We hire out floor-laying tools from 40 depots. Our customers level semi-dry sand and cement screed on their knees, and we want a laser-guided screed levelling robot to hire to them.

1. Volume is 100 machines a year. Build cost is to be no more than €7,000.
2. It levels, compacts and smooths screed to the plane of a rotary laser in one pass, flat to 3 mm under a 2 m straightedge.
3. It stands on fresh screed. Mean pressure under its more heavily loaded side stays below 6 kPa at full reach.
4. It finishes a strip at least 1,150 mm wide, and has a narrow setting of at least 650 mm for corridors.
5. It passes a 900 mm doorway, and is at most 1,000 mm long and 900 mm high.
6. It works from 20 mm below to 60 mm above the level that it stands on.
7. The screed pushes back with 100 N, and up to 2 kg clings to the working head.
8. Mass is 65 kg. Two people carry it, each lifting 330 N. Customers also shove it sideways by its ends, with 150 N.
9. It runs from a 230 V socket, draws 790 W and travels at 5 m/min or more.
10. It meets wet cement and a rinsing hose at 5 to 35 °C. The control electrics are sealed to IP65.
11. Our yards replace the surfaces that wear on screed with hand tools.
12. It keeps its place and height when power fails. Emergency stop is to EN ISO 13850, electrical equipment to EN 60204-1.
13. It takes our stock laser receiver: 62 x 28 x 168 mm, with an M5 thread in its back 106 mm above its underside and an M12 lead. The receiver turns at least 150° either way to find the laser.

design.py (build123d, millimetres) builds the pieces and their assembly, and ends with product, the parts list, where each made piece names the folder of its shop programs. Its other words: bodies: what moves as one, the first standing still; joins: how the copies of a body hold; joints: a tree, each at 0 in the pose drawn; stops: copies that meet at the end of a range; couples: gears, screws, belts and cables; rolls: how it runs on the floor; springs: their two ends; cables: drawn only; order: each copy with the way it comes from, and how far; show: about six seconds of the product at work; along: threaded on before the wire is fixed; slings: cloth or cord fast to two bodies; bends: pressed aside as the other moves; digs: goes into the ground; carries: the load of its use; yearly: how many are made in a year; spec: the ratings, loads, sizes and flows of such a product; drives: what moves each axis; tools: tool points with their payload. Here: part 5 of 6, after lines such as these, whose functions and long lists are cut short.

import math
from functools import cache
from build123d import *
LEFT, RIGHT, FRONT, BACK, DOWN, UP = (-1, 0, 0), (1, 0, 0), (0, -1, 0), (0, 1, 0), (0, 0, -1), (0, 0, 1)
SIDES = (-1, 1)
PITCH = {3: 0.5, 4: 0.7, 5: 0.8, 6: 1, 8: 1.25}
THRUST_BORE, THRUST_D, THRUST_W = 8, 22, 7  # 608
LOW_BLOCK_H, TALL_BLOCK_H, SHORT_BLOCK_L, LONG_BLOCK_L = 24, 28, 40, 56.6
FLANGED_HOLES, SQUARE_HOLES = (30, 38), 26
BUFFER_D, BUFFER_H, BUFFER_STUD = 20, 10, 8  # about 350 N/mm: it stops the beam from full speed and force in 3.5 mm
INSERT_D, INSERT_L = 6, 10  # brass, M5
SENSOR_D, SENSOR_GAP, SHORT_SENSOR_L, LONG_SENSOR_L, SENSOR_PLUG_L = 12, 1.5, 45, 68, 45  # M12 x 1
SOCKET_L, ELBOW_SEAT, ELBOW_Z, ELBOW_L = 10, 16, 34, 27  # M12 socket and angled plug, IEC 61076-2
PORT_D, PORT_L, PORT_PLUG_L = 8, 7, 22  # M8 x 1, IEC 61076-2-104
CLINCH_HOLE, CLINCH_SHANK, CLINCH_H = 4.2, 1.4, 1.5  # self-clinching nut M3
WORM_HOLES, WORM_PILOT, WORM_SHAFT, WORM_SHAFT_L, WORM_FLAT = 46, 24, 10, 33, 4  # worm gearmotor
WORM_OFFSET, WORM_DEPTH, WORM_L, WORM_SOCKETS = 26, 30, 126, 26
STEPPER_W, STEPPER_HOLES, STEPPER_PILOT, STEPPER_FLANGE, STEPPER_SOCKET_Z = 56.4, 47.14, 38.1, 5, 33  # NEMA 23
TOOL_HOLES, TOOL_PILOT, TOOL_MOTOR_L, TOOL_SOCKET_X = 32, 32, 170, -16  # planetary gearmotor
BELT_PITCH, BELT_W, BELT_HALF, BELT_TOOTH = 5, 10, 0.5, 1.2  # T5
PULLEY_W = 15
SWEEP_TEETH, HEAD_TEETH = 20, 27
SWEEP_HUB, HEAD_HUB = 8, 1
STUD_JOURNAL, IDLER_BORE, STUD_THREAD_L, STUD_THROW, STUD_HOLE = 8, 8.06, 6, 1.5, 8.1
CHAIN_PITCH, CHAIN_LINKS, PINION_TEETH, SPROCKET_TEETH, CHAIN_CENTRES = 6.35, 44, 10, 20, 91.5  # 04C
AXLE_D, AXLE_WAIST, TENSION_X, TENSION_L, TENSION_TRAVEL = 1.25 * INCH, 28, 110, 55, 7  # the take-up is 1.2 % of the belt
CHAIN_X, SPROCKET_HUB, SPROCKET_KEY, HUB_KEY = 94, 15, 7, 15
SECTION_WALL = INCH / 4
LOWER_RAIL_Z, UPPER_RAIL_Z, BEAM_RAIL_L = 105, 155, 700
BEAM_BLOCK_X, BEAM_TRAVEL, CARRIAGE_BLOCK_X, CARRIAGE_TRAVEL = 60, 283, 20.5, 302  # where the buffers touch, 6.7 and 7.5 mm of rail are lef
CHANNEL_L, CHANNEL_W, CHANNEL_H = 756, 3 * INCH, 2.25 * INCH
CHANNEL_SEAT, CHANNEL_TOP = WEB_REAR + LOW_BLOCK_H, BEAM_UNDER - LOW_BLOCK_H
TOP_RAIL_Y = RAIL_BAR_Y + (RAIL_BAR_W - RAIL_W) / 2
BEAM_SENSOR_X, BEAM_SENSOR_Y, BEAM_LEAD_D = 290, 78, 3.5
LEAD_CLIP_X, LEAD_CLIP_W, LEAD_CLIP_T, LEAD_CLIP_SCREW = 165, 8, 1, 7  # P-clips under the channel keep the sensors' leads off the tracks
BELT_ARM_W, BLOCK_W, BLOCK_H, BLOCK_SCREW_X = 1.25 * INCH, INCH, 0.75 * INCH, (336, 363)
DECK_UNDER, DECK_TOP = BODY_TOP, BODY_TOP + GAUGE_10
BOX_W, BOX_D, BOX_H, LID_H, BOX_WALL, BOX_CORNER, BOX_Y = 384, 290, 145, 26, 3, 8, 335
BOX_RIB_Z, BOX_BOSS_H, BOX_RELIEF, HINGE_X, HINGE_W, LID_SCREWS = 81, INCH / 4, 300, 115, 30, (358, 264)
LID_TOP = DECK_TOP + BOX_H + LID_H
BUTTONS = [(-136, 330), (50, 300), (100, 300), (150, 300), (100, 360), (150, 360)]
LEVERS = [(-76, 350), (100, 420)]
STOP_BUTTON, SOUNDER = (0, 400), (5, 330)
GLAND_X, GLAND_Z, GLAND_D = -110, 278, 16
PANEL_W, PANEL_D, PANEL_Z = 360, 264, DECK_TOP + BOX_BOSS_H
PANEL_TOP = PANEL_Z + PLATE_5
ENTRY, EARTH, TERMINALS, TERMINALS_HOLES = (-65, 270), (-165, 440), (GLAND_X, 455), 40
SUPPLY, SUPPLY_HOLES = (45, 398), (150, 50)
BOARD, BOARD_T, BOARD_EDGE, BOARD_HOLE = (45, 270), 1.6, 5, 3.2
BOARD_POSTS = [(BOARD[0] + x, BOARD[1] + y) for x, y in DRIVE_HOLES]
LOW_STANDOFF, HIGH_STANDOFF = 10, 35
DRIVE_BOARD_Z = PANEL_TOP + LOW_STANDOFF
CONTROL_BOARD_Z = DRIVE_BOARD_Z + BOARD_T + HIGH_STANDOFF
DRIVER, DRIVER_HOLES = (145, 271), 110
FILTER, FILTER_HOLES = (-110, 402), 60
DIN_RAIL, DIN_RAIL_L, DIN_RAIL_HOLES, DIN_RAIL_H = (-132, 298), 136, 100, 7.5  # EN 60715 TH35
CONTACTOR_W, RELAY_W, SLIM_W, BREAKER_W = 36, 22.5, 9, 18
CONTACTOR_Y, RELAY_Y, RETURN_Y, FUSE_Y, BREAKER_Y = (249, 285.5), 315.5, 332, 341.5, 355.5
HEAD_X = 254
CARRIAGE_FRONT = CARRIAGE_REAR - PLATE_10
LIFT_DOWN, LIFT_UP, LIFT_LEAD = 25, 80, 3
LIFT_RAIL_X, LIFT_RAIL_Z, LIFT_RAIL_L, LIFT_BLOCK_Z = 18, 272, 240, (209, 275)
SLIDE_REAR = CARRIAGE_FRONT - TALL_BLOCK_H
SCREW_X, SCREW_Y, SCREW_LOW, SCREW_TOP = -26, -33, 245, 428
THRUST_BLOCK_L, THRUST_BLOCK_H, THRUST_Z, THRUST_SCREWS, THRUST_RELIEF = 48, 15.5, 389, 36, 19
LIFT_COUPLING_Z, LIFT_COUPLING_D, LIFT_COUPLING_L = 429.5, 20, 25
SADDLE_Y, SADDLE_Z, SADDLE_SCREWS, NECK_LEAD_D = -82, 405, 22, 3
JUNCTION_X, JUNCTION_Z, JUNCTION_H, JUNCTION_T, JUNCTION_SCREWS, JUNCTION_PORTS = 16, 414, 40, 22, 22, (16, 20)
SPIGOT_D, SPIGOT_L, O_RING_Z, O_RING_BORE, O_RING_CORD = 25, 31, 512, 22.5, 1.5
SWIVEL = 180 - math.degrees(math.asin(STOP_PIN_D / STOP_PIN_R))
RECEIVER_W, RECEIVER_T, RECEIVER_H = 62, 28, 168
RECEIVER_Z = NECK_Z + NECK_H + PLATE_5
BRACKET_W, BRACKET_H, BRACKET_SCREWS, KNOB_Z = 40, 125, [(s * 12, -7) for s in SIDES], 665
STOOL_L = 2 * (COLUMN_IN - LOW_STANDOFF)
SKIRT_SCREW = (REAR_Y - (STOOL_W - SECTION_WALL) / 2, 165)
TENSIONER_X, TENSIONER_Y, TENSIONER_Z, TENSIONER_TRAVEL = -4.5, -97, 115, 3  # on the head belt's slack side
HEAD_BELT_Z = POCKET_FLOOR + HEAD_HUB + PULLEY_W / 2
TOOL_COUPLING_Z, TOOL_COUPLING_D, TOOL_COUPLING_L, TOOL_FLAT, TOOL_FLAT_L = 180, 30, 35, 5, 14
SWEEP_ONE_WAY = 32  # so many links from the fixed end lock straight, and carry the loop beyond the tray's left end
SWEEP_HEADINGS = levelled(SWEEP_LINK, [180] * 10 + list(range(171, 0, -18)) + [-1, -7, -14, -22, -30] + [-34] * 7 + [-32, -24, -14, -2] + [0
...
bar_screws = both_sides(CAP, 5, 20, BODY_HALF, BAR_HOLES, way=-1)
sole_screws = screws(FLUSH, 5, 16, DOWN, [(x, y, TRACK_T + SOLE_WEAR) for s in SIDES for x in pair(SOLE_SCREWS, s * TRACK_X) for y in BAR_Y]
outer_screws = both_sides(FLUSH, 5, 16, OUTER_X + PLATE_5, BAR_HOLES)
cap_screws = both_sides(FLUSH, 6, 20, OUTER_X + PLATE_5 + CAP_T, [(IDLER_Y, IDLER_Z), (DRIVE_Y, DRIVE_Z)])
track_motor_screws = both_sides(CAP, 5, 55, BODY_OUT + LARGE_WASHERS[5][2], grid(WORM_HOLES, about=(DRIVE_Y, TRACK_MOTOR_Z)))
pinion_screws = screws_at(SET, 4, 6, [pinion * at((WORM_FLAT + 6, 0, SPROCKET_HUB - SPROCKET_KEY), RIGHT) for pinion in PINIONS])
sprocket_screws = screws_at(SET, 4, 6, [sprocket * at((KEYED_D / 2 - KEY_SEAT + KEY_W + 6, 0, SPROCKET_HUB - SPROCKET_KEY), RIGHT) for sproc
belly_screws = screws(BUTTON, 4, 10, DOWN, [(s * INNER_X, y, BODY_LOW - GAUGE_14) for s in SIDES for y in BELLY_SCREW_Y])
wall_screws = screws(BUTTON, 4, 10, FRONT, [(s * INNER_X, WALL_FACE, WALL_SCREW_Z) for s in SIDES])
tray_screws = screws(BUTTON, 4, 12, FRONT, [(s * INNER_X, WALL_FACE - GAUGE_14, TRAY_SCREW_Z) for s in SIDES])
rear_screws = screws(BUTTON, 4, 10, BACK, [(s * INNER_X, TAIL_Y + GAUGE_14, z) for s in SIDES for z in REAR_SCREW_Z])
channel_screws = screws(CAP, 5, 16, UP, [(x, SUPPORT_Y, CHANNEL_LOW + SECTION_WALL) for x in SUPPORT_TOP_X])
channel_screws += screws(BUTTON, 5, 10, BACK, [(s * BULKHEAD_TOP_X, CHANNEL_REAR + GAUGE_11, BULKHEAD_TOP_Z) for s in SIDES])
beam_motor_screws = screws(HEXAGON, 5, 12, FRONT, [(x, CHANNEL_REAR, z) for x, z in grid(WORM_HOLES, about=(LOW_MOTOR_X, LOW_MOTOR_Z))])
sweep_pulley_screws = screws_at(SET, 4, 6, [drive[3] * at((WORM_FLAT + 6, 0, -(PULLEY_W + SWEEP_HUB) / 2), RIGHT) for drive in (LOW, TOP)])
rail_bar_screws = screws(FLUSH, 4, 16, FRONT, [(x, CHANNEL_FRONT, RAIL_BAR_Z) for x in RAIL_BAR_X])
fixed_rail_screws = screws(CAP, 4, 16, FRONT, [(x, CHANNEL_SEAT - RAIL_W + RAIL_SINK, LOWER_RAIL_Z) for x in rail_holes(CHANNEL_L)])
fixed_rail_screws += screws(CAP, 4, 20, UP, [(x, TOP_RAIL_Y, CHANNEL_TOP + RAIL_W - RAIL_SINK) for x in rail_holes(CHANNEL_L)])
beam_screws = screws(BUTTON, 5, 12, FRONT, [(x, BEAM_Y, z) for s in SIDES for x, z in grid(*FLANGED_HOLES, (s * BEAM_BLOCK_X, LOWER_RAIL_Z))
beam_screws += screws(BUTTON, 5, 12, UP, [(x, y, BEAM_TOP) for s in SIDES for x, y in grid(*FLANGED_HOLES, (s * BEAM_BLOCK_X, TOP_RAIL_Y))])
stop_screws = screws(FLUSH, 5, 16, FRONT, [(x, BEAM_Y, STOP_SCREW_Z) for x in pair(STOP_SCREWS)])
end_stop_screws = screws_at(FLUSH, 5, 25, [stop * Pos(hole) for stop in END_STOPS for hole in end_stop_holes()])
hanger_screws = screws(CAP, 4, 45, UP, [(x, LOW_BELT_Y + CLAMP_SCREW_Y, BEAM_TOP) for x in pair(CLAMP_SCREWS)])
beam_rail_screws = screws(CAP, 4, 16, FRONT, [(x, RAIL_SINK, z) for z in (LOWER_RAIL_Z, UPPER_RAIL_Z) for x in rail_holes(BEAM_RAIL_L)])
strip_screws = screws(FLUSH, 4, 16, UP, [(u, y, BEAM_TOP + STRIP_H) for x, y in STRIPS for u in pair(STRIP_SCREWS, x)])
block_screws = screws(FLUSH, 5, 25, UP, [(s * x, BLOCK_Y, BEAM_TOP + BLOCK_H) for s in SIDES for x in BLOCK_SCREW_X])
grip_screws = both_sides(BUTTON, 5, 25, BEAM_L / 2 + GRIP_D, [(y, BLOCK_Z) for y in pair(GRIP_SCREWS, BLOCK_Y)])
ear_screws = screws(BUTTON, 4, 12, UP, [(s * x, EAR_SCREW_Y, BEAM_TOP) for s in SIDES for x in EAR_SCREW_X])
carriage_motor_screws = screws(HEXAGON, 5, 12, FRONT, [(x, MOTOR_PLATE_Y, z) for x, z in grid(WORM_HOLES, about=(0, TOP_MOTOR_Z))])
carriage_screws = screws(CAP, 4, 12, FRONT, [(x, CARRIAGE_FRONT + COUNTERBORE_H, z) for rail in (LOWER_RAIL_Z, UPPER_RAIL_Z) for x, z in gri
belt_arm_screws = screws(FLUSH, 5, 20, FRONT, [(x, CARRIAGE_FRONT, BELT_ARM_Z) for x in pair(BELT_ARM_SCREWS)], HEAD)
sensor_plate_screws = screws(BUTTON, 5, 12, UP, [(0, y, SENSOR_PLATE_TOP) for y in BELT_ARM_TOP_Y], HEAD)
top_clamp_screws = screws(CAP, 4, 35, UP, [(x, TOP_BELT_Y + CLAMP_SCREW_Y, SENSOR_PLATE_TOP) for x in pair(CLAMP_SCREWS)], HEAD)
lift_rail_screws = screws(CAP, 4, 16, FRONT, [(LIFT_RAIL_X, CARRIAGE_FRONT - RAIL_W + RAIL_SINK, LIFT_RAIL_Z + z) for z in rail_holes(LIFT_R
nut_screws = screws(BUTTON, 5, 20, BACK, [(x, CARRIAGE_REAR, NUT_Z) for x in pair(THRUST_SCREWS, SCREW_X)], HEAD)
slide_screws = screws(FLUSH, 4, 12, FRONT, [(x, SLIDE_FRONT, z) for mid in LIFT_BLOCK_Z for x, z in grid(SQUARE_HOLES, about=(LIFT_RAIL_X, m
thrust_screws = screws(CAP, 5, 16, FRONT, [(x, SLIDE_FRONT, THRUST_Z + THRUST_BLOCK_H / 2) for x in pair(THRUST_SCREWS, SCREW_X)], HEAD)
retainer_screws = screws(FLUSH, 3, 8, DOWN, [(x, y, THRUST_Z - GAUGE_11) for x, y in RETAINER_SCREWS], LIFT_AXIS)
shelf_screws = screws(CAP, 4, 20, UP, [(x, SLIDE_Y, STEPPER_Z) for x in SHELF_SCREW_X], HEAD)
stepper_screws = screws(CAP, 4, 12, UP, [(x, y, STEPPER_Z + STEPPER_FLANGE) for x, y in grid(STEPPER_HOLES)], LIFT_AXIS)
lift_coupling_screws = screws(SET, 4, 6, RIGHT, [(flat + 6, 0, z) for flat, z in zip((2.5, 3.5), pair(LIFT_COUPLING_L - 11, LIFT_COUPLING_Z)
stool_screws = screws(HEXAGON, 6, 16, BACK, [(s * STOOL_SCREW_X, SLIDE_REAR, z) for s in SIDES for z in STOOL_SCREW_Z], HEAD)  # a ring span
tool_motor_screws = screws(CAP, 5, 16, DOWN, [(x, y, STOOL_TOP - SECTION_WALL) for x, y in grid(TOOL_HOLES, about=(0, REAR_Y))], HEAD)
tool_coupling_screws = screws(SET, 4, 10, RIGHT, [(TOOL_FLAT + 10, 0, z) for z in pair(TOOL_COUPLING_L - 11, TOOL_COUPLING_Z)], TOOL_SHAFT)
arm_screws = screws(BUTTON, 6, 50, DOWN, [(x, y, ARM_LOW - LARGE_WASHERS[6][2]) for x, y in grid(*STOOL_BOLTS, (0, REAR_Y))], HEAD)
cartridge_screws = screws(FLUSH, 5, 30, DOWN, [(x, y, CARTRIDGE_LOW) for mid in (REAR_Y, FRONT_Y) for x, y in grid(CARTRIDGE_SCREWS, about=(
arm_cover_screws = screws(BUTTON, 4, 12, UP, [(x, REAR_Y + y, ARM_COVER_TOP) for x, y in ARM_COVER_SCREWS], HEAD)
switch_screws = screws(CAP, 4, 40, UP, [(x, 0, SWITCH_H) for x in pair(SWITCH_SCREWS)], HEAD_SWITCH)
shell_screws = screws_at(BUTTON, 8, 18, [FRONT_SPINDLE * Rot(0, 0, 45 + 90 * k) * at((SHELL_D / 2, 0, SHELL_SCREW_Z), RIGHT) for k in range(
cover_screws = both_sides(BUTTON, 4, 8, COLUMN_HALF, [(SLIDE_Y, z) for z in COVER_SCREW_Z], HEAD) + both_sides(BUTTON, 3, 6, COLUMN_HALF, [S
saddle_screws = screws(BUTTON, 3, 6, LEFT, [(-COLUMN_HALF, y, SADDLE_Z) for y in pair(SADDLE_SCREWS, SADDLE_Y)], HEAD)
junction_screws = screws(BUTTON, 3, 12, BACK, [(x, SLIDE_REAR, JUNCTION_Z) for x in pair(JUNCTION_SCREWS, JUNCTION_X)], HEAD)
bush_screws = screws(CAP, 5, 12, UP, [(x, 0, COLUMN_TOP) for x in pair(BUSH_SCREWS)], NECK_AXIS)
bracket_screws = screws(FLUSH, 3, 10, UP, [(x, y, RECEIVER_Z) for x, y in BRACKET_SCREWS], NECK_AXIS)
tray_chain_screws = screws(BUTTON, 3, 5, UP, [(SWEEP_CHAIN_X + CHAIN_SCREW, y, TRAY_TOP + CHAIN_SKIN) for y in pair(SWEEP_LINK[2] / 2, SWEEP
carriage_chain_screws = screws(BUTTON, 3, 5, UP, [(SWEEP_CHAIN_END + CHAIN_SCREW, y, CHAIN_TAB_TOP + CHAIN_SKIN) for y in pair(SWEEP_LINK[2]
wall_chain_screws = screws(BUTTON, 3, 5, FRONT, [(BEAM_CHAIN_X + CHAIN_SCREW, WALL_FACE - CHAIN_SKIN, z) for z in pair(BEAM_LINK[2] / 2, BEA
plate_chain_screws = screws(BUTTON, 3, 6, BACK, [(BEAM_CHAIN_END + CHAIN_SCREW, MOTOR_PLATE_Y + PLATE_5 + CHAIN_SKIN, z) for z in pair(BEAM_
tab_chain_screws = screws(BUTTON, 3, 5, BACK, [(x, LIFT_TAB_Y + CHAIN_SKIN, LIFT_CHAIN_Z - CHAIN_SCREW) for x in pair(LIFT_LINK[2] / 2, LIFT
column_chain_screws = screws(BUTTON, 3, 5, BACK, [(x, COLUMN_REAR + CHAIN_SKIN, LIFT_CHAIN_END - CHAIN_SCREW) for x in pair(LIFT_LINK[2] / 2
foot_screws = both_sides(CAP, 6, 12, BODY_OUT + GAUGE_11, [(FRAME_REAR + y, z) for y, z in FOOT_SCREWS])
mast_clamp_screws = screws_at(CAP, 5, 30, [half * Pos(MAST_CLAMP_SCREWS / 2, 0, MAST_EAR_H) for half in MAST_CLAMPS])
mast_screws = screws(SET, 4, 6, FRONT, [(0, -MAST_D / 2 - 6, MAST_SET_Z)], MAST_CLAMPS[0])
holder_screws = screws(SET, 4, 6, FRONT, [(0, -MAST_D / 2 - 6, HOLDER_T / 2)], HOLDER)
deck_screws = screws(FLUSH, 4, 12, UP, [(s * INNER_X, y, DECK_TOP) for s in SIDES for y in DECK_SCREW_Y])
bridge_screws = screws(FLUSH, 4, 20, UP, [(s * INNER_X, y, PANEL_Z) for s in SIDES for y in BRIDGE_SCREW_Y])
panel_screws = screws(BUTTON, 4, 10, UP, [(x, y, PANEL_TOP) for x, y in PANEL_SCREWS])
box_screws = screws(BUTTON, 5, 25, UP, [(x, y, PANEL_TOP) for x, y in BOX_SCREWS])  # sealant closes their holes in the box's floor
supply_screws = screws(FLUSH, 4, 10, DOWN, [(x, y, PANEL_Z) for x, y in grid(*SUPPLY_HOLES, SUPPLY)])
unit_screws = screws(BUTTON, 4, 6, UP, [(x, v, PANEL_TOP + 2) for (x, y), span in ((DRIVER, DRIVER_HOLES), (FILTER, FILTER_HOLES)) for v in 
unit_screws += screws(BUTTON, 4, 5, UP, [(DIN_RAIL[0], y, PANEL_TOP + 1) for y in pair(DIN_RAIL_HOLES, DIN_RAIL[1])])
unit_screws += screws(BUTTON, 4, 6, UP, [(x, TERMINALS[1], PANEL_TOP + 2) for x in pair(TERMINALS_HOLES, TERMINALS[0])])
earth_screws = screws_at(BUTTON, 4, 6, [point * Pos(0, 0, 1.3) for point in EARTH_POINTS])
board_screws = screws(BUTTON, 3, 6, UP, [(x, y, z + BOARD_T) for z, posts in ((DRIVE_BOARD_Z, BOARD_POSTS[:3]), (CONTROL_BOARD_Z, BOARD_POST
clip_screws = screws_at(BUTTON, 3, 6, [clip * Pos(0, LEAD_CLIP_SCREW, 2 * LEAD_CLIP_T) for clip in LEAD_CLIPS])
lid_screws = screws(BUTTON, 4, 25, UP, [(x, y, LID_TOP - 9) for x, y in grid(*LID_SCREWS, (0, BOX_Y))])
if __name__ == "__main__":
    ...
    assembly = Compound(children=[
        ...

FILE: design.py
        Pos(0, BOX_Y, DECK_TOP + BOX_H) * make_box_lid(),  # Control box lid-1
        *copies(make_operator((30, 0), (30, 9, -1), (0, 9)), [Pos(x, y, LID_TOP) for x, y in BUTTONS]),  # Push button
        *copies(make_round_key(25, 10), [Pos(x, y, LID_TOP + 9) for x, y in BUTTONS]),  # Button cap
        *copies(make_button_boot(), [Pos(x, y, LID_TOP) for x, y in BUTTONS]),  # Button boot
        *copies(make_operator((33, 0), (31, 15, 3), (14, 17), (11, 42, 3), (0, 42)), [Pos(x, y, LID_TOP) for x, y in LEVERS]),  # Lever switch
        Pos(*STOP_BUTTON, LID_TOP) * make_operator((56, 0), (56, 1), (30, 1), (28, 20), (0, 20)),  # Stop button-1
        Pos(*STOP_BUTTON, LID_TOP + 20) * make_mushroom(),  # Stop button head-1
        Pos(*SOUNDER, LID_TOP) * make_operator((30, 0), (30, 13, 3), (8, 13), (8, 11), (0, 11)),  # Sounder-1
        *copies(make_contact_block(30), [Pos(x, y, LID_TOP - BOX_WALL) for x, y in [*BUTTONS, *LEVERS, STOP_BUTTON]]),  # Contact block
        Pos(*SOUNDER, LID_TOP - BOX_WALL - 6) * make_nut(22, 27, 6),  # Sounder nut-1
        MAIN_SWITCH * make_main_switch(),  # Main switch-1
        MAIN_SWITCH * Pos(0, 0, 8) * make_main_knob(),  # Main switch knob-1
        MAIN_SWITCH * Pos(0, 0, -BOX_WALL) * make_contact_block(42),  # Main switch contacts-1
        MAINS_GLAND * make_gland(9),  # Mains gland-1
        MAINS_GLAND * Pos(0, 0, -BOX_WALL - 5) * make_nut(GLAND_D, 22, 5),  # Gland nut-1
        Pos(0, 0, PANEL_Z) * make_electronics_plate(),  # Electronics plate-1
        Pos(*SUPPLY, PANEL_TOP) * make_power_supply(),  # Power supply-1
        Pos(*SUPPLY, PANEL_TOP) * make_supply_terminals(),  # Supply terminal block-1
        Pos(*DRIVER, PANEL_TOP) * make_flanged_unit(28, 76, DRIVER_HOLES),  # Stepper driver-1
        Pos(*FILTER, PANEL_TOP) * make_flanged_unit(44, 30, FILTER_HOLES),  # Mains filter-1
        Pos(*DIN_RAIL, PANEL_TOP) * make_din_rail(),  # DIN rail-1
        Pos(DIN_RAIL[0], BREAKER_Y, PANEL_TOP + DIN_RAIL_H) * make_din_module(BREAKER_W),  # Breaker-1
        Pos(DIN_RAIL[0], RELAY_Y, PANEL_TOP + DIN_RAIL_H) * make_din_module(RELAY_W),  # Safety relay-1
        *copies(make_din_module(CONTACTOR_W), [Pos(DIN_RAIL[0], y, PANEL_TOP + DIN_RAIL_H) for y in CONTACTOR_Y]),  # Contactor
        Pos(DIN_RAIL[0], FUSE_Y, PANEL_TOP + DIN_RAIL_H) * make_din_module(SLIM_W),  # Logic fuse-1
        Pos(DIN_RAIL[0], RETURN_Y, PANEL_TOP + DIN_RAIL_H) * make_din_module(SLIM_W),  # Return terminal block-1
        Pos(*TERMINALS, PANEL_TOP) * Rot(0, 0, 90) * make_flanged_unit(16, 22, TERMINALS_HOLES),  # Mains terminal block-1
        *copies(make_toothed_washer(), EARTH_POINTS),  # Toothed washer
        *copies(make_ring_terminal(), [point * Pos(0, 0, 0.5) for point in EARTH_POINTS]),  # Earth terminal
        *copies(make_standoff(LOW_STANDOFF), [Pos(x, y, PANEL_TOP) for x, y in BOARD_POSTS]),  # Short standoff
        *copies(make_standoff(LOW_STANDOFF), [HEAD * at((s * STOOL_L / 2, *SKIRT_SCREW), (s, 0, 0)) for s in SIDES]),  # Short standoff
        Pos(*BOARD, DRIVE_BOARD_Z) * make_drive_board(),  # Drive board-1
        *copies(make_standoff(HIGH_STANDOFF), [Pos(x, y, DRIVE_BOARD_Z + BOARD_T) for x, y in BOARD_POSTS[3:]]),  # Long standoff
        Pos(*BOARD, CONTROL_BOARD_Z) * make_control_board(),  # Control board-1
        *all_screws(FLUSH, 3, 8),  # Countersunk screw M3x8
        *all_screws(FLUSH, 3, 10),  # Countersunk screw M3x10
        *all_screws(FLUSH, 4, 10),  # Countersunk screw M4x10
        *all_screws(FLUSH, 4, 12),  # Countersunk screw M4x12
        *all_screws(FLUSH, 4, 16),  # Countersunk screw M4x16
        *all_screws(FLUSH, 4, 20),  # Countersunk screw M4x20
        *all_screws(FLUSH, 5, 16),  # Countersunk screw M5x16
        *all_screws(FLUSH, 5, 20),  # Countersunk screw M5x20
        *all_screws(FLUSH, 5, 25),  # Countersunk screw M5x25
        *all_screws(FLUSH, 5, 30),  # Countersunk screw M5x30
        *all_screws(FLUSH, 6, 20),  # Countersunk screw M6x20
        *all_screws(HEXAGON, 5, 12),  # Hexagon screw M5x12
        *all_screws(HEXAGON, 6, 16),  # Hexagon screw M6x16
        *all_screws(SET, 4, 6),  # Set screw M4x6
        *all_screws(SET, 4, 10),  # Set screw M4x10
        *all_screws(CAP, 4, 12),  # Cap screw M4x12
        *all_screws(CAP, 4, 16),  # Cap screw M4x16
        *all_screws(CAP, 4, 20),  # Cap screw M4x20
        *all_screws(CAP, 4, 35),  # Cap screw M4x35
        *all_screws(CAP, 4, 40),  # Cap screw M4x40
        *all_screws(CAP, 4, 45),  # Cap screw M4x45
        *all_screws(CAP, 5, 12),  # Cap screw M5x12
        *all_screws(CAP, 5, 16),  # Cap screw M5x16
        *all_screws(CAP, 5, 20),  # Cap screw M5x20
        *all_screws(CAP, 5, 30),  # Cap screw M5x30
        *all_screws(CAP, 5, 55),  # Cap screw M5x55
        *all_screws(CAP, 6, 12),  # Cap screw M6x12
        *all_screws(CAP, 6, 20),  # Cap screw M6x20
        *all_screws(BUTTON, 3, 5),  # Button screw M3x5
        *all_screws(BUTTON, 3, 6),  # Button screw M3x6
        *all_screws(BUTTON, 3, 12),  # Button screw M3x12
        *all_screws(BUTTON, 4, 5),  # Button screw M4x5
        *all_screws(BUTTON, 4, 6),  # Button screw M4x6
        *all_screws(BUTTON, 4, 8),  # Button screw M4x8
        *all_screws(BUTTON, 4, 10),  # Button screw M4x10
        *all_screws(BUTTON, 4, 12),  # Button screw M4x12
        *all_screws(BUTTON, 4, 25),  # Button screw M4x25
        *all_screws(BUTTON, 5, 10),  # Button screw M5x10
        *all_screws(BUTTON, 5, 12),  # Button screw M5x12
        *all_screws(BUTTON, 5, 20),  # Button screw M5x20
        *all_screws(BUTTON, 5, 25),  # Button screw M5x25
        *all_screws(BUTTON, 6, 50),  # Button screw M6x50
        *all_screws(BUTTON, 8, 18),  # Button screw M8x18
    ])


# ---------------------------------------------------------------- product

ALUMINIUM, BENDING_ALUMINIUM, STAINLESS, FREE_STAINLESS, STEEL, ACETAL = "aluminium 6061-T6", "aluminium 5052-H32", "stainless steel 304", "stainless steel 303", "mild steel S235", "acetal (POM)"
RED, CREAM, BOX_GREY = "#c8322b paint", "#e4e2d0 plastic", "#aab0bb plastic"


def made(material, finish, *names):
    return {name: {"folder": name.lower().replace(" ", "_"), "material": material, "finish": finish} for name in names}


def bought(what, material, finish, grams, *threads, **more):
    return {"bought": what, "material": material, "finish": finish, "grams": grams, **({"threads": list(threads)} if threads else {}), **more}


def thread(male, d, start, end, pitch=None):
    return {"male": male, "d": d, "pitch": pitch or PITCH[d], "from": start, "to": end}


def tapped_holes(d, points, z0, z1):
    return [thread(False, d, (x, y, z0), (x, y, z1)) for x, y in points]


def each(piece, *numbers):
    """Copies by their numbers; one number stands for all up to it."""
    return [f"{piece}-{k}" for k in (numbers if len(numbers) > 1 else range(1, numbers[0] + 1))]


def bearing(k, kind="Bearing"):
    return [f"{kind} inner ring-{k}", f"{kind} outer ring-{k}"]


def put(names, way=None, travel=30):
    return {"put": [names] if isinstance(names, str) else names, **({"from": way, "travel": travel} if way else {})}


def led(name, *moves):
    """A way in by several straight moves (direction, distance), told from the copy's place outward."""
    return {"put": [name], "path": [[v * distance for v in way] for way, distance in moves]}


def laid(name, how="wound"):
    return {"put": [name], "in_place": how}

def driven(names):
    """Steps that drive these screws, each along its own axis."""
    ways = dict.fromkeys(SCREW_WAYS[name] for name in names)
    return [put([name for name in names if SCREW_WAYS[name] == way], *way) for way in ways]


def group(name, *steps):
    return {"group": name, "steps": list(steps)}


def hinge(name, on, place):
    return {"name": name, "type": "hinge", "on": on, "moves": name, "at": place.position, "axis": [abs(round(v)) for v in place.z_axis.direction]}


def belted(follows, drive, follower, driver, belt, **more):
    return {"follows": follows, "drive": drive, "between": [follower, driver], "belt": belt, **more}


def along_x(place):
    return tuple(place.x_axis.direction)


TRACK_MOTOR = "worm gear motor 24 V 60 W, 50:1, 60 rpm, 5 N m, with encoder and two M12 sockets, IP65"
SWEEP_MOTOR = "worm gear motor 24 V 100 W, 15:1, 200 rpm, 3.5 N m, with encoder and two M12 sockets, IP65"
TOOL_MOTOR = "planetary gear motor 62 mm, 24 V 200 W, 6:1, 500 rpm, 3.4 N m, with M12 socket, IP65"
STEPPER = "stepper motor, 56 mm frame, 2.8 A, 1.2 N m, 8 mm shaft with flat, M12 socket, IP65"
LEAD_SCREW = "lead screw Tr12 x 3, 183 long, end machined, with bronze block nut"
BEAM_GUIDE, CARRIAGE_GUIDE = f"profile rail and carriage 15, flanged, {CHANNEL_L} long, 11.4 kN", f"profile rail and carriage 15, short, {BEAM_RAIL_L} long, 5.3 kN"
LIFT_GUIDE = f"profile rail and carriage 15, standard, {LIFT_RAIL_L} long, 11.4 kN"
LONG_IDLER, SHORT_IDLER = (f"idler pulley T5, 20 teeth, ball bearings on a {kind} eccentric M8 stud" for kind in ("long", "short"))
BACK_IDLER, TENSION_IDLER = (f"smooth idler roller 30 x 15, ball bearings on a {kind} M6 stud" for kind in ("long", "short"))
AXLE_BEARING = "deep groove ball bearing 6806-2RS C3, 30 x 42 x 7"
HEAD_LIMIT, LASER = "limit switch EN 50047 with spring whisker, 24 V, IP66", "rotary laser receiver with M12 lead, 24 V, IP66"
ENCLOSURE, PUSH, STOP = "enclosure 384 x 290 x 171, IP65, ordered with its cut-outs", "push button 22 mm, green, with clear boot", "emergency stop button 22 mm, 30 mm head, twist release, IP65 with gasket"
ISOLATOR, POWER = "main switch handle 48 x 48, red on yellow, for a 22 mm hole, IP65 with gasket", "switch-mode power supply unit, conduction cooled, 110-230 V to 24 V, 750 W, 31 A, with thermal cut-out, 237 x 100 x 41"
BARREL, RING = thread(True, 22, (0, 0, -14), (0, 0, 0), 1.5), thread(False, 22, (0, 0, 0), (0, 0, -12), 1.5)
STUD = thread(True, 6, (0, 0, 0), (0, 0, -STUD_THREAD_L))
WORM_THREADS = tapped_holes(5, grid(WORM_HOLES), 0, -12) + [thread(True, SENSOR_D, (WORM_L, y, -WORM_DEPTH), (WORM_L + SOCKET_L, y, -WORM_DEPTH), 1) for y in pair(WORM_SOCKETS, -WORM_OFFSET)]
PLUG_NUT, ELBOW_NUT = thread(False, SENSOR_D, (0, 0, -8), (0, 0, 0), 1), thread(False, SENSOR_D, (0, 0, 7), (0, 0, ELBOW_SEAT), 1)
SPROCKET_SET_Z, PULLEY_SET_Z = SPROCKET_HUB - SPROCKET_KEY, -(PULLEY_W + SWEEP_HUB) / 2

pieces = {
    **made(ALUMINIUM, "aluminium", "Inner plate", "Front support", "Track bar", "Roller tube", "Bearing hub", "Drive hub", "Axle cap", "Bearing housing", "Motor spacer", "Channel", "Rail bar", "Beam",
           "Stop block", "Belt hanger", "Belt clamp", "Switch strip", "Pulley block", "Carriage plate", "Belt arm", "Slide plate", "Thrust block", "Motor shelf", "Motor stool", "Neck",
           "Axle hub", "End stop", "Belt backing", "Cartridge", "Tensioner slider", "Heat bridge"),
    **made(BENDING_ALUMINIUM, "aluminium", "Electronics plate", "Deck", "Rear cover"),
    **made(STAINLESS, "stainless steel", "Left outer plate", "Right outer plate", "Bulkhead", "Belly plate", "Front wall", "Motor plate", "Tray", "Sensor plate", "Bearing retainer",
           "Arm cover", "Front shell", "Column cover", "Column back", "Column cap", "Cord mast", "Receiver bracket", "Tensioner spring"),
    **made(FREE_STAINLESS, "stainless steel", "Front axle", "Drive shaft", "Stub axle", "Rear spindle", "Front spindle", "Axle spacer", "Bearing spacer", "Arm sleeve"),
    **made(STEEL, RED, "Carrying frame", "Frame foot", "Grip"),
    **made(ACETAL, CREAM, "Rear drum", "Front drum"),
    **made(ACETAL, "white plastic", "Sole", "Head arm"),
    **made(ACETAL, "black plastic", "Neck bush", "Plug holder"),
    **made(ALUMINIUM, "black anodised aluminium", "Mast clamp"),
    **made("FR4", "green", "Drive board", "Control board"),
    **{f"{SCREW_NAMES[standard]} M{d}x{length}": {"bought": f"{standard} M{d}x{length}", "material": "stainless steel A2", "finish": "stainless steel"} for standard, d, length in SCREW_PLACES},
    "Cap screw M4x16": {"bought": "ISO4762 M4x16", "finish": "blackened steel"},
    **{f"Set screw M4x{length}": {"bought": f"ISO4026 M4x{length}", "finish": "blackened steel"} for length in (6, 10)},  # 45H
    "Bearing inner ring": {"bought": "BEARING 6002"},
    "Bearing outer ring": {"bought": "BEARING 6002"},
    "Axle bearing inner ring": bought(AXLE_BEARING, "bearing steel", "ground steel", 9),
    "Axle bearing outer ring": bought(AXLE_BEARING, "bearing steel", "ground steel", 16),
    "Lift bearing inner ring": {"bought": "BEARING 608"},
    "Lift bearing outer ring": {"bought": "BEARING 608"},
    "Bearing nut": {"bought": "ISO7040 M8"},
    "Stop nut": {"bought": "ISO7040 M5"},
    "Clinch nut": bought("self-clinching nut M3, for stainless sheet from 1.4", "hardened stainless steel", "stainless steel", 0.4, thread(False, 3, (0, 0, -CLINCH_SHANK), (0, 0, CLINCH_H))),
    "Tension screw": bought(f"socket cap screw M8 x {TENSION_L}, fully threaded", "stainless steel A2", "stainless steel", 24, thread(True, 8, (0, 0, 0), (0, 0, -TENSION_L))),
    "Lock nut": {"bought": "ISO4035 M8"},
    "Motor washer": bought("large washer ISO 7093 M5, 15 x 1, captive on its screw", "stainless steel A2", "stainless steel", 1.2),
    "Arm washer": bought("large washer ISO 7093 M6, 18 x 1.6, captive on its screw", "stainless steel A2", "stainless steel", 2.8),
    "Arm insert": {"bought": f"INSERT M5x{INSERT_L}"},
    "Sensor nut": {"bought": "ISO4035 M12x1"},
    "Stop pin": bought("pin ISO 8740 5 x 18, grooved over its length", "stainless steel 303", "stainless steel", 2.8),  # its raised crests are drawn as an even oversize
    "Neck ring": {"bought": "ORING 22.5x1.5"},
    "Key": bought("parallel key DIN 6885 A 4 x 4 x 12", "steel C45", "steel", 1.4),
    "Drum pin": bought("slotted spring pin ISO 8752 6 x 50", "stainless spring steel", "stainless steel", 6.7),
    "Spindle circlip": bought("shaft circlip DIN 471 12 x 1", "spring steel", "blackened steel", 0.5, flexible=True),
    "Neck circlip": bought("shaft circlip DIN 471 25 x 1.2", "spring steel", "blackened steel", 1.9, flexible=True),
    "Shaft seal": bought("rotary shaft seal 20 x 32 x 5, type A, nbr", "rubber NBR", "black rubber", 7),
    "Track belt": bought("endless conveyor belt, smooth, 224 x 2, 1140 long, with two K6 guide strips inside", "rubber coated fabric", "#0f4a3a plastic", 670, flexible=True),  # drawn stretched by 0.35 %
    "Roller lagging": bought("rubber lagging sleeve 57 x 1.5, cut from the roll", "rubber NBR", "black rubber", 70, flexible=True),
    "Track motor": bought(TRACK_MOTOR, "steel", "black paint", 1650, *WORM_THREADS),
    "Track motor shaft": bought(TRACK_MOTOR, "steel", "steel", 150),
    "Sweep motor": bought(SWEEP_MOTOR, "steel", "black paint", 1750, *WORM_THREADS),
    "Sweep motor shaft": bought(SWEEP_MOTOR, "steel", "steel", 150),
    "Lift motor": bought(STEPPER, "laminated steel", "black paint", 520, thread(True, SENSOR_D, (STEPPER_W / 2, 0, -STEPPER_SOCKET_Z), (STEPPER_W / 2 + SOCKET_L, 0, -STEPPER_SOCKET_Z), 1)),
    "Lift motor shaft": bought(STEPPER, "steel", "steel", 180),
    "Tool motor": bought(TOOL_MOTOR, "steel", "black paint", 2300, *tapped_holes(5, grid(TOOL_HOLES), 0, -11), thread(True, SENSOR_D, (TOOL_SOCKET_X, 0, -TOOL_MOTOR_L), (TOOL_SOCKET_X, 0, -TOOL_MOTOR_L - SOCKET_L), 1)),
    "Tool motor shaft": bought(TOOL_MOTOR, "steel", "steel", 200),
    "Motor sprocket": bought("sprocket 04C, 10 teeth, D bore 10", "steel C45", "steel", 20, thread(False, 4, (WORM_FLAT, 0, SPROCKET_SET_Z), (10, 0, SPROCKET_SET_Z))),
    "Roller sprocket": bought("sprocket 04C, 20 teeth, bore 12, keyway", "steel C45", "steel", 65, thread(False, 4, (7.8, 0, SPROCKET_SET_Z), (13, 0, SPROCKET_SET_Z))),
    "Roller chain": bought(f"roller chain 04C-1, simplex, {CHAIN_LINKS} pitches", "steel", "steel", 39),
    "Drive pulley": bought("timing pulley T5, 20 teeth, 10 mm belt, D bore 10", "aluminium", "aluminium", 34, thread(False, 4, (WORM_FLAT, 0, PULLEY_SET_Z), (11.5, 0, PULLEY_SET_Z))),
    "Head pulley": bought(f"timing pulley T5, {HEAD_TEETH} teeth, 10 mm belt, short hub, bore 12, keyway", "aluminium", "aluminium", 52),
    "Channel end pulley": bought(LONG_IDLER, "aluminium", "aluminium", 32),
    "Channel pulley stud": bought(LONG_IDLER, "stainless steel", "stainless steel", 47, thread(True, 8, (0, STUD_THROW, 1.5 - SECTION_WALL), (0, STUD_THROW, -SECTION_WALL - STUD_THREAD_L))),
    "Beam end pulley": bought(SHORT_IDLER, "aluminium", "aluminium", 32),
    "Beam pulley stud": bought(SHORT_IDLER, "stainless steel", "stainless steel", 27, thread(True, 8, (0, STUD_THROW, 3 - BLOCK_W), (0, STUD_THROW, -BLOCK_W - STUD_THREAD_L))),
    "Back idler": bought(BACK_IDLER, "aluminium", "aluminium", 32),
    "Back idler stud": bought(BACK_IDLER, "stainless steel", "stainless steel", 28, STUD),
    "Tensioner idler": bought(TENSION_IDLER, "aluminium", "aluminium", 32),
    "Tensioner stud": bought(TENSION_IDLER, "stainless steel", "stainless steel", 13, STUD),
    **{name: bought(f"timing belt T5, 10 wide, endless, {BELT_PITCH * len(belt_teeth(wheels, 0)[0])} long, steel cords", "TPU", "white plastic", grams, flexible=True)
       for name, wheels, grams in (("Beam belt", LOW_WHEELS, 39), ("Carriage belt", TOP_WHEELS, 37), ("Head belt", HEAD_WHEELS, 11))},
    "Beam rail": bought(BEAM_GUIDE, "bearing steel", "ground steel", 1095),
    "Beam guide block": bought(BEAM_GUIDE, "bearing steel", "ground steel", 170, *tapped_holes(5, grid(*FLANGED_HOLES), LOW_BLOCK_H, LOW_BLOCK_H - 8.9)),
    "Carriage rail": bought(CARRIAGE_GUIDE, "bearing steel", "ground steel", 1015),
    "Carriage guide block": bought(CARRIAGE_GUIDE, "bearing steel", "ground steel", 90, *tapped_holes(4, [(0, y) for y in pair(SQUARE_HOLES)], LOW_BLOCK_H, LOW_BLOCK_H - 8)),
    "Lift rail": bought(LIFT_GUIDE, "bearing steel", "ground steel", 350),
    "Lift guide block": bought(LIFT_GUIDE, "bearing steel", "ground steel", 180, *tapped_holes(4, grid(SQUARE_HOLES), TALL_BLOCK_H, TALL_BLOCK_H - 5)),
    "Lift screw": bought(LEAD_SCREW, "steel C45", "steel", 115, thread(True, 8, (0, 0, 2 * THRUST_W - 1), (0, 0, 24))),
    "Lift nut": bought(LEAD_SCREW, "bronze", "bronze", 240, *[thread(False, 5, (x, CARRIAGE_FRONT - SCREW_Y, 0), (x, CARRIAGE_FRONT - SCREW_Y - 13, 0)) for x in pair(THRUST_SCREWS)]),
    "Lift coupling": bought("jaw coupling 20 x 25, bores 6 and 8", "aluminium", "aluminium", 18, *[thread(False, 4, (4, 0, z), (LIFT_COUPLING_D / 2, 0, z)) for z in pair(LIFT_COUPLING_L - 11)]),
    "Tool coupling": bought("jaw coupling 30 x 35, bores 12, 7.5 N m", "aluminium", "aluminium", 50, *[thread(False, 4, (6, 0, z), (TOOL_COUPLING_D / 2, 0, z)) for z in pair(TOOL_COUPLING_L - 11)]),
    "Buffer": bought("rubber stop buffer 20 x 10, 70 Shore A, one stud M6 x 8", "rubber on steel", "black rubber", 10, thread(True, 6, (0, 0, 0), (0, 0, -BUFFER_STUD))),
    "Limit sensor": bought("inductive proximity sensor M12 x 45, 4 mm on all metals, 24 V PNP, with lead", "nickel-plated brass", "nickel", 25, thread(True, SENSOR_D, (0, 0, 0), (0, 0, SHORT_SENSOR_L), 1)),
    "Carriage sensor": bought("inductive proximity sensor M12 x 68, 4 mm on all metals, 24 V PNP, with M12 connector", "nickel-plated brass", "nickel", 30, thread(True, SENSOR_D, (0, 0, 0), (0, 0, LONG_SENSOR_L), 1)),
    "Sensor plug": bought("M12 cable connector, A-coded, straight, moulded on", "PVC", "black plastic", 12, PLUG_NUT),
    "Angled sensor plug": bought("M12 cable connector, A-coded, angled, moulded on", "PVC", "black plastic", 16, ELBOW_NUT),
    "Motor plug": bought("M12 cable connector, L-coded, 16 A, straight, moulded on", "PVC", "black plastic", 12, PLUG_NUT),
    "Angled motor plug": bought("M12 cable connector, L-coded, 16 A, angled, moulded on", "PVC", "black plastic", 16, ELBOW_NUT),
    "Junction plug": bought("M8 cable connector, straight, moulded on", "PVC", "black plastic", 4, thread(False, PORT_D, (0, 0, -6), (0, 0, 0), 1)),
    "Sweep drag chain": bought(f"drag chain 16 x 36, radius 51, {len(SWEEP_HEADINGS)} opening links, {SWEEP_ONE_WAY} from the fixed end bending one way and the rest both ways, with end brackets", "PA6", "black plastic", 90, flexible=True),
    "Beam drag chain": bought(f"drag chain 10 x 16, radius 26, {len(BEAM_HEADINGS)} opening links, with end brackets", "PA6", "black plastic", 22, flexible=True),
    "Lift drag chain": bought(f"drag chain 12 x 26, radius 40, {len(LIFT_HEADINGS)} opening links, with end brackets", "PA6", "black plastic", 25, flexible=True),
    "Head switch": bought(HEAD_LIMIT, "zinc", "#1f2f7a paint", 120),
    "Switch whisker": bought(HEAD_LIMIT, "stainless steel", "stainless steel", 20),
    "Switch gland": bought(HEAD_LIMIT, "PA6", "light grey plastic", 5),
    # Grommets and entry seal are slit, so that finished leads go in with their plugs on; the slits are not drawn
    "Column grommet": bought("membrane grommet for a 20 mm hole, 1.5 mm panel", "rubber", "light grey rubber", 3, flexible=True),
    "Wall grommet": bought("slit rubber grommet for a 20 mm hole, 20 x 16, 2 mm panel", "rubber", "black rubber", 2, flexible=True),
    "Side grommet": bought("slit rubber grommet for a 13 mm hole, 13 x 8, 8 mm panel", "rubber", "black rubber", 1, flexible=True),
    "Entry grommet": bought("split cable entry seal for leads with plugs, round, for a 40 mm hole, IP65", "rubber", "black rubber", 12, flexible=True),
    "Bridge gasket": bought("closed-cell foam strip 6 x 4.5, self-adhesive, cut from the roll", "foam", "black rubber", 3, flexible=True),
    "Mast tie": bought("cable tie 4.8 x 120", "PA6", "black plastic", 0.8, flexible=True),
    "Frame tie": bought("cable tie 4.8 x 200", "PA6", "black plastic", 1.1, flexible=True),
    "Junction box": bought("sensor junction box, four M8 sockets, with trunk lead", "PBT", "grey plastic", 35, *tapped_holes(3, [(x, 0) for x in pair(JUNCTION_SCREWS)], 0, 6),
                           *[thread(True, PORT_D, (x, y, JUNCTION_T), (x, y, JUNCTION_T + PORT_L), 1) for x, y in grid(*JUNCTION_PORTS)]),
    "Lead clip": bought(f"P-clip for a {BEAM_LEAD_D} mm cable, {LEAD_CLIP_W} wide, M3 hole", "PA6", "black plastic", 0.3),
    "Lead saddle": bought("strain relief saddle with two M3 inserts", "PA6", "black plastic", 3, *tapped_holes(3, [(x, 0) for x in pair(SADDLE_SCREWS)], 0, 6)),
    "Laser receiver": bought(LASER, "ABS", "#c43a38 plastic", 280, thread(False, 5, (0, RECEIVER_T / 2, KNOB_Z - RECEIVER_Z), (0, RECEIVER_T / 2 - 9, KNOB_Z - RECEIVER_Z))),
    "Receiver panel": bought(LASER, "PC", "#25252d plastic", 3),
    "Receiver window": bought(LASER, "acrylic", "#40080a plastic", 0.5),
    "Receiver lens": bought(LASER, "acrylic", "#200608 plastic", 0.5),
    "Receiver vial": bought(LASER, "acrylic", "#c9b23c plastic", 0.3),
    "Receiver key": bought(LASER, "PC", "white plastic", 0.1),
    "Receiver knob": bought("star knob 25, stud M5 x 12", "PA6", "black plastic", 8, thread(True, 5, (0, 0, 0), (0, 0, -12))),
    "Receiver socket": bought("M12 panel connector, 5 pole", "nickel-plated brass", "nickel", 14, thread(True, SENSOR_D, (0, 0, 0), (0, 0, -10), 1), thread(True, SENSOR_D, (0, 0, 5), (0, 0, 16), 1)),
    "Receiver plug": bought("M12 cable connector, angled, moulded on", "PVC", "light grey plastic", 16, ELBOW_NUT),
    "Mains plug": bought("mains plug 230 V 16 A, earthed, CEE 7/7", "PVC", "black plastic", 60),
    # The gaskets that come with the lid and with each panel device are not drawn, nor is the sealant round the screws through the floor
    "Control box": bought(ENCLOSURE, "PC V0", BOX_GREY, 1150, *tapped_holes(4, grid(*LID_SCREWS), BOX_H, BOX_H - 12)),
    "Control box lid": bought("lid of the " + ENCLOSURE, "PC V0", BOX_GREY, 600),
    "Push button": bought(PUSH, "PA6", "black plastic", 14, BARREL),
    "Button cap": bought(PUSH, "PA6", "#1f9a78 plastic", 4),
    "Button boot": bought(PUSH, "PVC", "clear", 5),
    "Lever switch": bought("joystick switch 22 mm, two ways, spring return, IP65 with gasket", "PA6", "black plastic", 24, BARREL),
    "Stop button": bought(STOP, "PA6", "yellow plastic", 18, BARREL),
    "Stop button head": bought(STOP, "PA6", "red plastic", 9),
    "Sounder": bought("panel buzzer 22 mm, 24 V, IP65 with gasket", "PA6", "black plastic", 15, BARREL),
    "Contact block": bought("contact block for 22 mm operators, with fixing ring, two contacts", "PA6", "grey plastic", 32, RING),
    "Main switch": bought(ISOLATOR, "PA6", "yellow plastic", 25, BARREL),
    "Main switch knob": bought(ISOLATOR, "PA6", "red plastic", 12),
    "Main switch contacts": bought("rotary cam switch 16 A 230 V, 2 pole, centre fixing", "PA6 V0", "grey plastic", 80, RING),
    "Mains gland": bought("cable gland M16 x 1.5 with strain relief", "PA6", "grey plastic", 8, thread(True, GLAND_D, (0, 0, 0), (0, 0, -9), 1.5)),
    "Gland nut": bought("gland lock nut M16 x 1.5", "PA6", "grey plastic", 1.5, thread(False, GLAND_D, (0, 0, 0), (0, 0, 5), 1.5)),
    "Power supply": bought(POWER, "aluminium", "aluminium", 1370, *tapped_holes(4, grid(*SUPPLY_HOLES), 0, 7)),
    "Supply terminal block": bought(POWER, "PA6 V0", "black plastic", 30),
    "Stepper driver": bought("stepper driver 24 V, 4.2 A", "aluminium", "black paint", 230),
    "Mains filter": bought("mains filter 250 V 10 A", "tinplate", "nickel", 90),
    "DIN rail": bought("top hat rail TH35 x 7.5, cut to length", "zinc steel", "zinc steel", 48),
    "Breaker": bought("residual current breaker with overcurrent fuse, 230 V 10 A, 30 mA, one module wide, for DIN rail", "PA6 V0", "white plastic", 130),
    "Safety relay": bought("safety relay 24 V, two channels, manual reset, for DIN rail", "PA6 V0", "yellow plastic", 150),
    "Contactor": bought("contactor 40 A DC, 24 V coil, with mirror contact, for DIN rail", "PA6 V0", "white plastic", 230),
    "Logic fuse": bought("fuse terminal with 2 A fuse 5 x 20, for DIN rail", "PA6 V0", "grey plastic", 25),
    "Return terminal block": bought("terminal block, four ways in common, 10 mm2, 57 A, for DIN rail", "PA6 V0", "blue plastic", 35),
    "Mains terminal block": bought("terminal block, 3 way, 230 V 16 A", "PA6 V0", "white plastic", 18),
    "Toothed washer": bought("toothed lock washer for M4, external teeth", "stainless spring steel", "stainless steel", 0.1),
    "Sounder nut": bought("panel nut M22 x 1.5", "PA6", "black plastic", 2, thread(False, 22, (0, 0, 0), (0, 0, 6), 1.5)),
    "Earth terminal": bought("ring terminal M4 for 1.5 to 2.5 mm2", "copper", "tin", 1.5),
    **{name: bought(f"brass spacer pillar M3, {length} high, with stud", "brass", "brass", round(0.22 * length, 1), thread(True, 3, (0, 0, 0), (0, 0, -6)), thread(False, 3, (0, 0, length), (0, 0, length - 6)))
       for name, length in (("Short standoff", LOW_STANDOFF), ("Long standoff", HIGH_STANDOFF))},
}

HANDS = {1: "left", 2: "right"}
DIN_MODULES = ["Breaker-1", "Logic fuse-1", "Return terminal block-1", "Safety relay-1", *each("Contactor", 2)]
SWEEPS = {1: ("beam", "frame", "Channel", "Beam belt-1", LOW), 2: ("carriage", "beam", "Beam", "Carriage belt-1", TOP)}

bodies = {
    "frame": ["Inner plate-1"],
    "beam": ["Beam-1", "Stop block-1", "Belt hanger-1", "Belt clamp-1", "Motor plate-1", "Sweep motor-2", "Carriage belt-1", *each("Beam guide block", 4), *each("Carriage rail", 2), *each("Switch strip", 3),
             *each("Pulley block", 2), *each("Grip", 2), *each("Beam pulley stud", 2), *each("Lock nut", 5, 6), *each("Back idler stud", 3, 4), *each("Buffer", 2), "Motor plug-3", "Sensor plug-5",
             *beam_screws, *stop_screws, *hanger_screws, *beam_rail_screws, *strip_screws, *block_screws, *grip_screws, *ear_screws, *carriage_motor_screws, *plate_chain_screws],
    "carriage": ["Carriage plate-1", "Belt arm-1", "Belt backing-1", "Belt clamp-2", "Sensor plate-1", "Lift rail-1", "Lift nut-1", "Lift drag chain-1", *each("Carriage guide block", 4), *each("Buffer", 3, 4),
                 *each("Carriage sensor", 2), *each("Sensor plug", 2), *each("Sensor nut", 5, 6, 7),
                 *carriage_screws, *belt_arm_screws, *sensor_plate_screws, *top_clamp_screws, *lift_rail_screws, *nut_screws, *carriage_chain_screws, *tab_chain_screws],
    "column": ["Slide plate-1", "Thrust block-1", "Bearing retainer-1", "Motor shelf-1", "Lift motor-1", "Motor stool-1", "Tool motor-1", "Head arm-1", "Arm cover-1", "Head switch-1", "Switch whisker-1",
               "Switch gland-1", "Head belt-1", "Column cover-1", "Column back-1", "Column cap-1", "Column grommet-1", "Junction box-1", "Neck bush-1", "Stop pin-1", "End stop-3", *each("Lift guide block", 2), *each("Lift bearing outer ring", 2),
               *each("Cartridge", 2), *each("Shaft seal", 2), *each("Bearing outer ring", 7, 8, 9, 10), *each("Limit sensor", 3, 4), *each("Sensor nut", 3, 4), *each("Clinch nut", 5, 6),
               *each("Arm sleeve", 4), *each("Arm washer", 4), *each("Arm insert", 8), *each("Junction plug", 4), *each("Short standoff", 10, 11), "Lead saddle-1", "Motor plug-4", "Angled motor plug-2", "Tensioner spring-1",
               *slide_screws, *thrust_screws, *retainer_screws, *shelf_screws, *stepper_screws, *stool_screws, *tool_motor_screws, *arm_screws, *cartridge_screws, *arm_cover_screws, *switch_screws,
               *cover_screws, *saddle_screws, *junction_screws, *end_stop_screws[4:], *bush_screws, *column_chain_screws],
    "lift screw": ["Lift screw-1", "Bearing nut-1", "Lift coupling-1", "Lift motor shaft-1", *each("Lift bearing inner ring", 2), *lift_coupling_screws],
    "rear plate": ["Rear spindle-1", "Rear drum-1", "Drum pin-1", "Head pulley-1", "Key-5", "Spindle circlip-1", "Tool coupling-1", "Tool motor shaft-1", "Bearing spacer-1", *each("Bearing inner ring", 7, 8), *tool_coupling_screws],
    "front plate": ["Front spindle-1", "Front drum-1", "Front shell-1", "Drum pin-2", "Head pulley-2", "Key-6", "Spindle circlip-2", "Bearing spacer-2", *each("Bearing inner ring", 9, 10), *shell_screws],
    "tensioner": ["Tensioner slider-1", "Tensioner stud-1"],
    "tensioner idler": ["Tensioner idler-1"],
    "receiver": ["Neck-1", "Neck ring-1", "Neck circlip-1", "Stop pin-2", "Receiver bracket-1", "Laser receiver-1", "Receiver panel-1", "Receiver window-1", "Receiver knob-1", "Receiver socket-1",
                 "Receiver plug-1", "Receiver lens-1", *each("Receiver vial", 2), *each("Receiver key", 3), *bracket_screws],
}

joints = [
    {"name": "beam", "type": "slide", "on": "frame", "moves": "beam", "at": (0, TOP_RAIL_Y, CHANNEL_TOP), "axis": RIGHT, "range": [-BEAM_TRAVEL, BEAM_TRAVEL]},
    {"name": "carriage", "type": "slide", "on": "beam", "moves": "carriage", "at": (HEAD_X, 0, UPPER_RAIL_Z), "axis": RIGHT, "range": [-CARRIAGE_TRAVEL - HEAD_X, CARRIAGE_TRAVEL - HEAD_X]},
    {"name": "lift", "type": "slide", "on": "carriage", "moves": "column", "at": (HEAD_X + LIFT_RAIL_X, SLIDE_REAR, LIFT_RAIL_Z), "axis": UP, "range": [-LIFT_DOWN, LIFT_UP]},
    hinge("lift screw", "column", THRUST_BEARINGS[1]),
    hinge("rear plate", "column", BEARINGS[7]),
    hinge("front plate", "column", BEARINGS[9]),
    {"name": "tensioner", "type": "slide", "on": "column", "moves": "tensioner", "at": TENSIONER_SPRING.position, "axis": RIGHT, "range": [-TENSIONER_TRAVEL, TENSIONER_TRAVEL]},
    hinge("tensioner idler", "tensioner", TENSIONER * Pos(0, 0, HEAD_BELT_Z)),
    {**hinge("receiver", "column", NECK_AXIS * Pos(0, 0, O_RING_Z)), "range": [-SWIVEL, SWIVEL], "holds_by": ["Neck ring-1", "Neck bush-1"]},
]
couples = [
    {"follows": "lift screw", "drive": "lift", "ratio": 360 / LIFT_LEAD, "between": ["Lift screw-1", "Lift nut-1"], "unit": True},
    belted("front plate", "rear plate", "Head pulley-2", "Head pulley-1", "Head belt-1"),
    belted("tensioner idler", "rear plate", "Tensioner idler-1", "Head pulley-1", "Head belt-1", crossed=True),
]
joins = [
    ["Column back-1", "Column cover-1", "weld"], ["Column cap-1", "Column cover-1", "weld"], ["Column cap-1", "Column back-1", "weld"],  # TIG
    ["Stop pin-1", "Neck bush-1", "press"], ["Stop pin-2", "Neck-1", "press"],
    ["Drum pin-1", "Rear spindle-1", "press"], ["Drum pin-2", "Front spindle-1", "press"],  # spring pins, 0.5 oversize when free and drawn as fitted
    *[[f"Clinch nut-{2 * k + n}", sheet, "press"] for k, sheet in enumerate(("Front wall-1", "Tray-1", "Column back-1")) for n in (1, 2)],  # the sheet flows into their undercut
    ["Mains plug-1", "Plug holder-1", "rests"],
    ["Entry grommet-1", "Control box-1", "press"],  # its rubber lips grip box and deck together
    ["Bridge gasket-1", "Control box-1", "glue"],
    ["Mast tie-1", "Cord mast-1", "tie"], *[[tie, "Carrying frame-1", "tie"] for tie in each("Frame tie", 3)],
    *[[piece, "Head arm-1", "press"] for piece in each("Arm sleeve", 4) + each("Arm insert", 8)],
    *[[module, "DIN rail-1", "snap"] for module in DIN_MODULES],
    *[[f"Bearing hub-{k}", f"Roller tube-{k}", "press"] for k in range(1, 5)],
    *[[f"Bearing outer ring-{k}", f"Bearing hub-{k}", "press"] for k in range(1, 5)],
    *[[f"Bearing outer ring-{k}", f"Cartridge-{(k - 5) // 2}", "press"] for k in range(7, 11)],
    *[[f"Bearing inner ring-{k}", "Rear spindle-1" if k < 9 else "Front spindle-1", "press"] for k in range(7, 11)],
]
for k, hand in HANDS.items():
    track, idler, motor = f"{hand} track", f"{hand} front roller", f"{hand} motor shaft"
    bodies[track] = [f"Roller tube-{k + 2}", f"Roller lagging-{k}", f"Bearing hub-{k + 2}", f"Bearing outer ring-{k + 2}", f"Drive hub-{k}", f"Drive shaft-{k}", f"Bearing inner ring-{k + 4}",
                     f"Roller sprocket-{k}", *each("Key", k, k + 2), sprocket_screws[k - 1]]
    bodies[idler] = [f"Roller tube-{k}", f"Bearing hub-{k}", f"Bearing outer ring-{k}", f"Axle hub-{k}", f"Axle bearing outer ring-{k}"]
    bodies[motor] = [f"Track motor shaft-{k}", f"Motor sprocket-{k}", pinion_screws[k - 1]]
    joints += [hinge(track, "frame", ROLLERS[k + 1]), hinge(idler, "frame", ROLLERS[k - 1]), hinge(motor, "frame", PINIONS[k - 1])]
    couples += [belted(idler, track, f"Roller tube-{k}", f"Roller lagging-{k}", f"Track belt-{k}"), belted(motor, track, f"Motor sprocket-{k}", f"Roller sprocket-{k}", f"Roller chain-{k}")]
    joins += [[f"Drive hub-{k}", f"Roller tube-{k + 2}", "press"], [f"Drive shaft-{k}", f"Drive hub-{k}", "press"], [f"Roller lagging-{k}", f"Roller tube-{k + 2}", "glue"],
              [f"Bearing inner ring-{k + 4}", f"Drive shaft-{k}", "press"], [f"Shaft seal-{k}", f"Cartridge-{k}", "press"],
              [f"Axle hub-{k}", f"Roller tube-{k}", "press"], [f"Axle bearing outer ring-{k}", f"Axle hub-{k}", "press"],
              ["Carrying frame-1", f"Frame foot-{k}", "weld"], [f"Mast clamp-{k}", "Carrying frame-1", "clamp"]]  # the welds are MIG fillets
for k, (axis, base, member, belt, wheels) in SWEEPS.items():
    motor = f"{axis} drive pulley"
    bodies[motor] = [f"Sweep motor shaft-{k}", f"Drive pulley-{k}", sweep_pulley_screws[k - 1]]
    joints.append(hinge(motor, base, wheels[3]))
    couples.append(belted(motor, axis, f"Drive pulley-{k}", f"Belt clamp-{k}", belt, ratio=360 / (SWEEP_TEETH * BELT_PITCH)))
    for name, wheel, place, crossed in (("left pulley", f"{member} end pulley-1", wheels[0], False), ("right pulley", f"{member} end pulley-2", wheels[1], False),
                                        ("right idler", f"Back idler-{2 * k - 1}", wheels[2], True), ("left idler", f"Back idler-{2 * k}", wheels[4], True)):
        bodies[f"{axis} {name}"] = [wheel]
        joints.append(hinge(f"{axis} {name}", base, place))
        couples.append(belted(f"{axis} {name}", motor, wheel, f"Drive pulley-{k}", belt, crossed=crossed))


def track_steps(k):
    """Rollers, drive and belt of one track."""
    hand, out, inward = HANDS[k], (SIDES[k - 1], 0, 0), (-SIDES[k - 1], 0, 0)

    def own(names):
        return names[(k - 1) * len(names) // 2:k * len(names) // 2]

    return [
        group(f"{hand} housing", put(f"Bearing housing-{k}"), put(bearing(k + 4), out)), put(f"@{hand} housing", inward), *driven(own(housing_screws)),
        group(f"{hand} front roller", put(f"Roller tube-{k}"), put(f"Bearing hub-{k}", out), put(bearing(k), out), put(f"Axle hub-{k}", inward), put(bearing(k, "Axle bearing"), inward)),
        put(f"@{hand} front roller", out, 230),
        group(f"{hand} drive roller", put(f"Drive shaft-{k}"), put(f"Key-{k}", along_x(DRIVE_SHAFTS[k - 1])), put(f"Drive hub-{k}", out, 40), put(f"Roller tube-{k + 2}", out, 40),
              put(f"Bearing hub-{k + 2}", out), put(bearing(k + 2), out), put(f"Roller lagging-{k}", out, 230)),
        put(f"@{hand} drive roller", out, 50), led(f"Key-{k + 2}", (along_x(DRIVE_SHAFTS[k - 1]), 5), (inward, 30), (BACK, 80)), put(f"Roller sprocket-{k}", inward), *driven(own(sprocket_screws)),
        group(f"{hand} motor", put([f"Track motor-{k}", f"Track motor shaft-{k}"]), put(f"Motor sprocket-{k}", out), *driven(own(pinion_screws)), put(f"Motor spacer-{k}", out, 40)),
        put(f"@{hand} motor", inward, 10), put(own(each("Motor washer", 8)), out), *driven(own(track_motor_screws)), laid(f"Roller chain-{k}"), put([f"Motor plug-{k}", f"Sensor plug-{k + 2}"], FRONT),
        put(f"Track belt-{k}", out, 235), put([f"Stub axle-{k}", f"Axle spacer-{k}"], out), put(f"{hand.capitalize()} outer plate-1", out), *driven(own(outer_screws)),
        put(each("Axle cap", k, k + 2), out), *driven(own(cap_screws)),
    ]
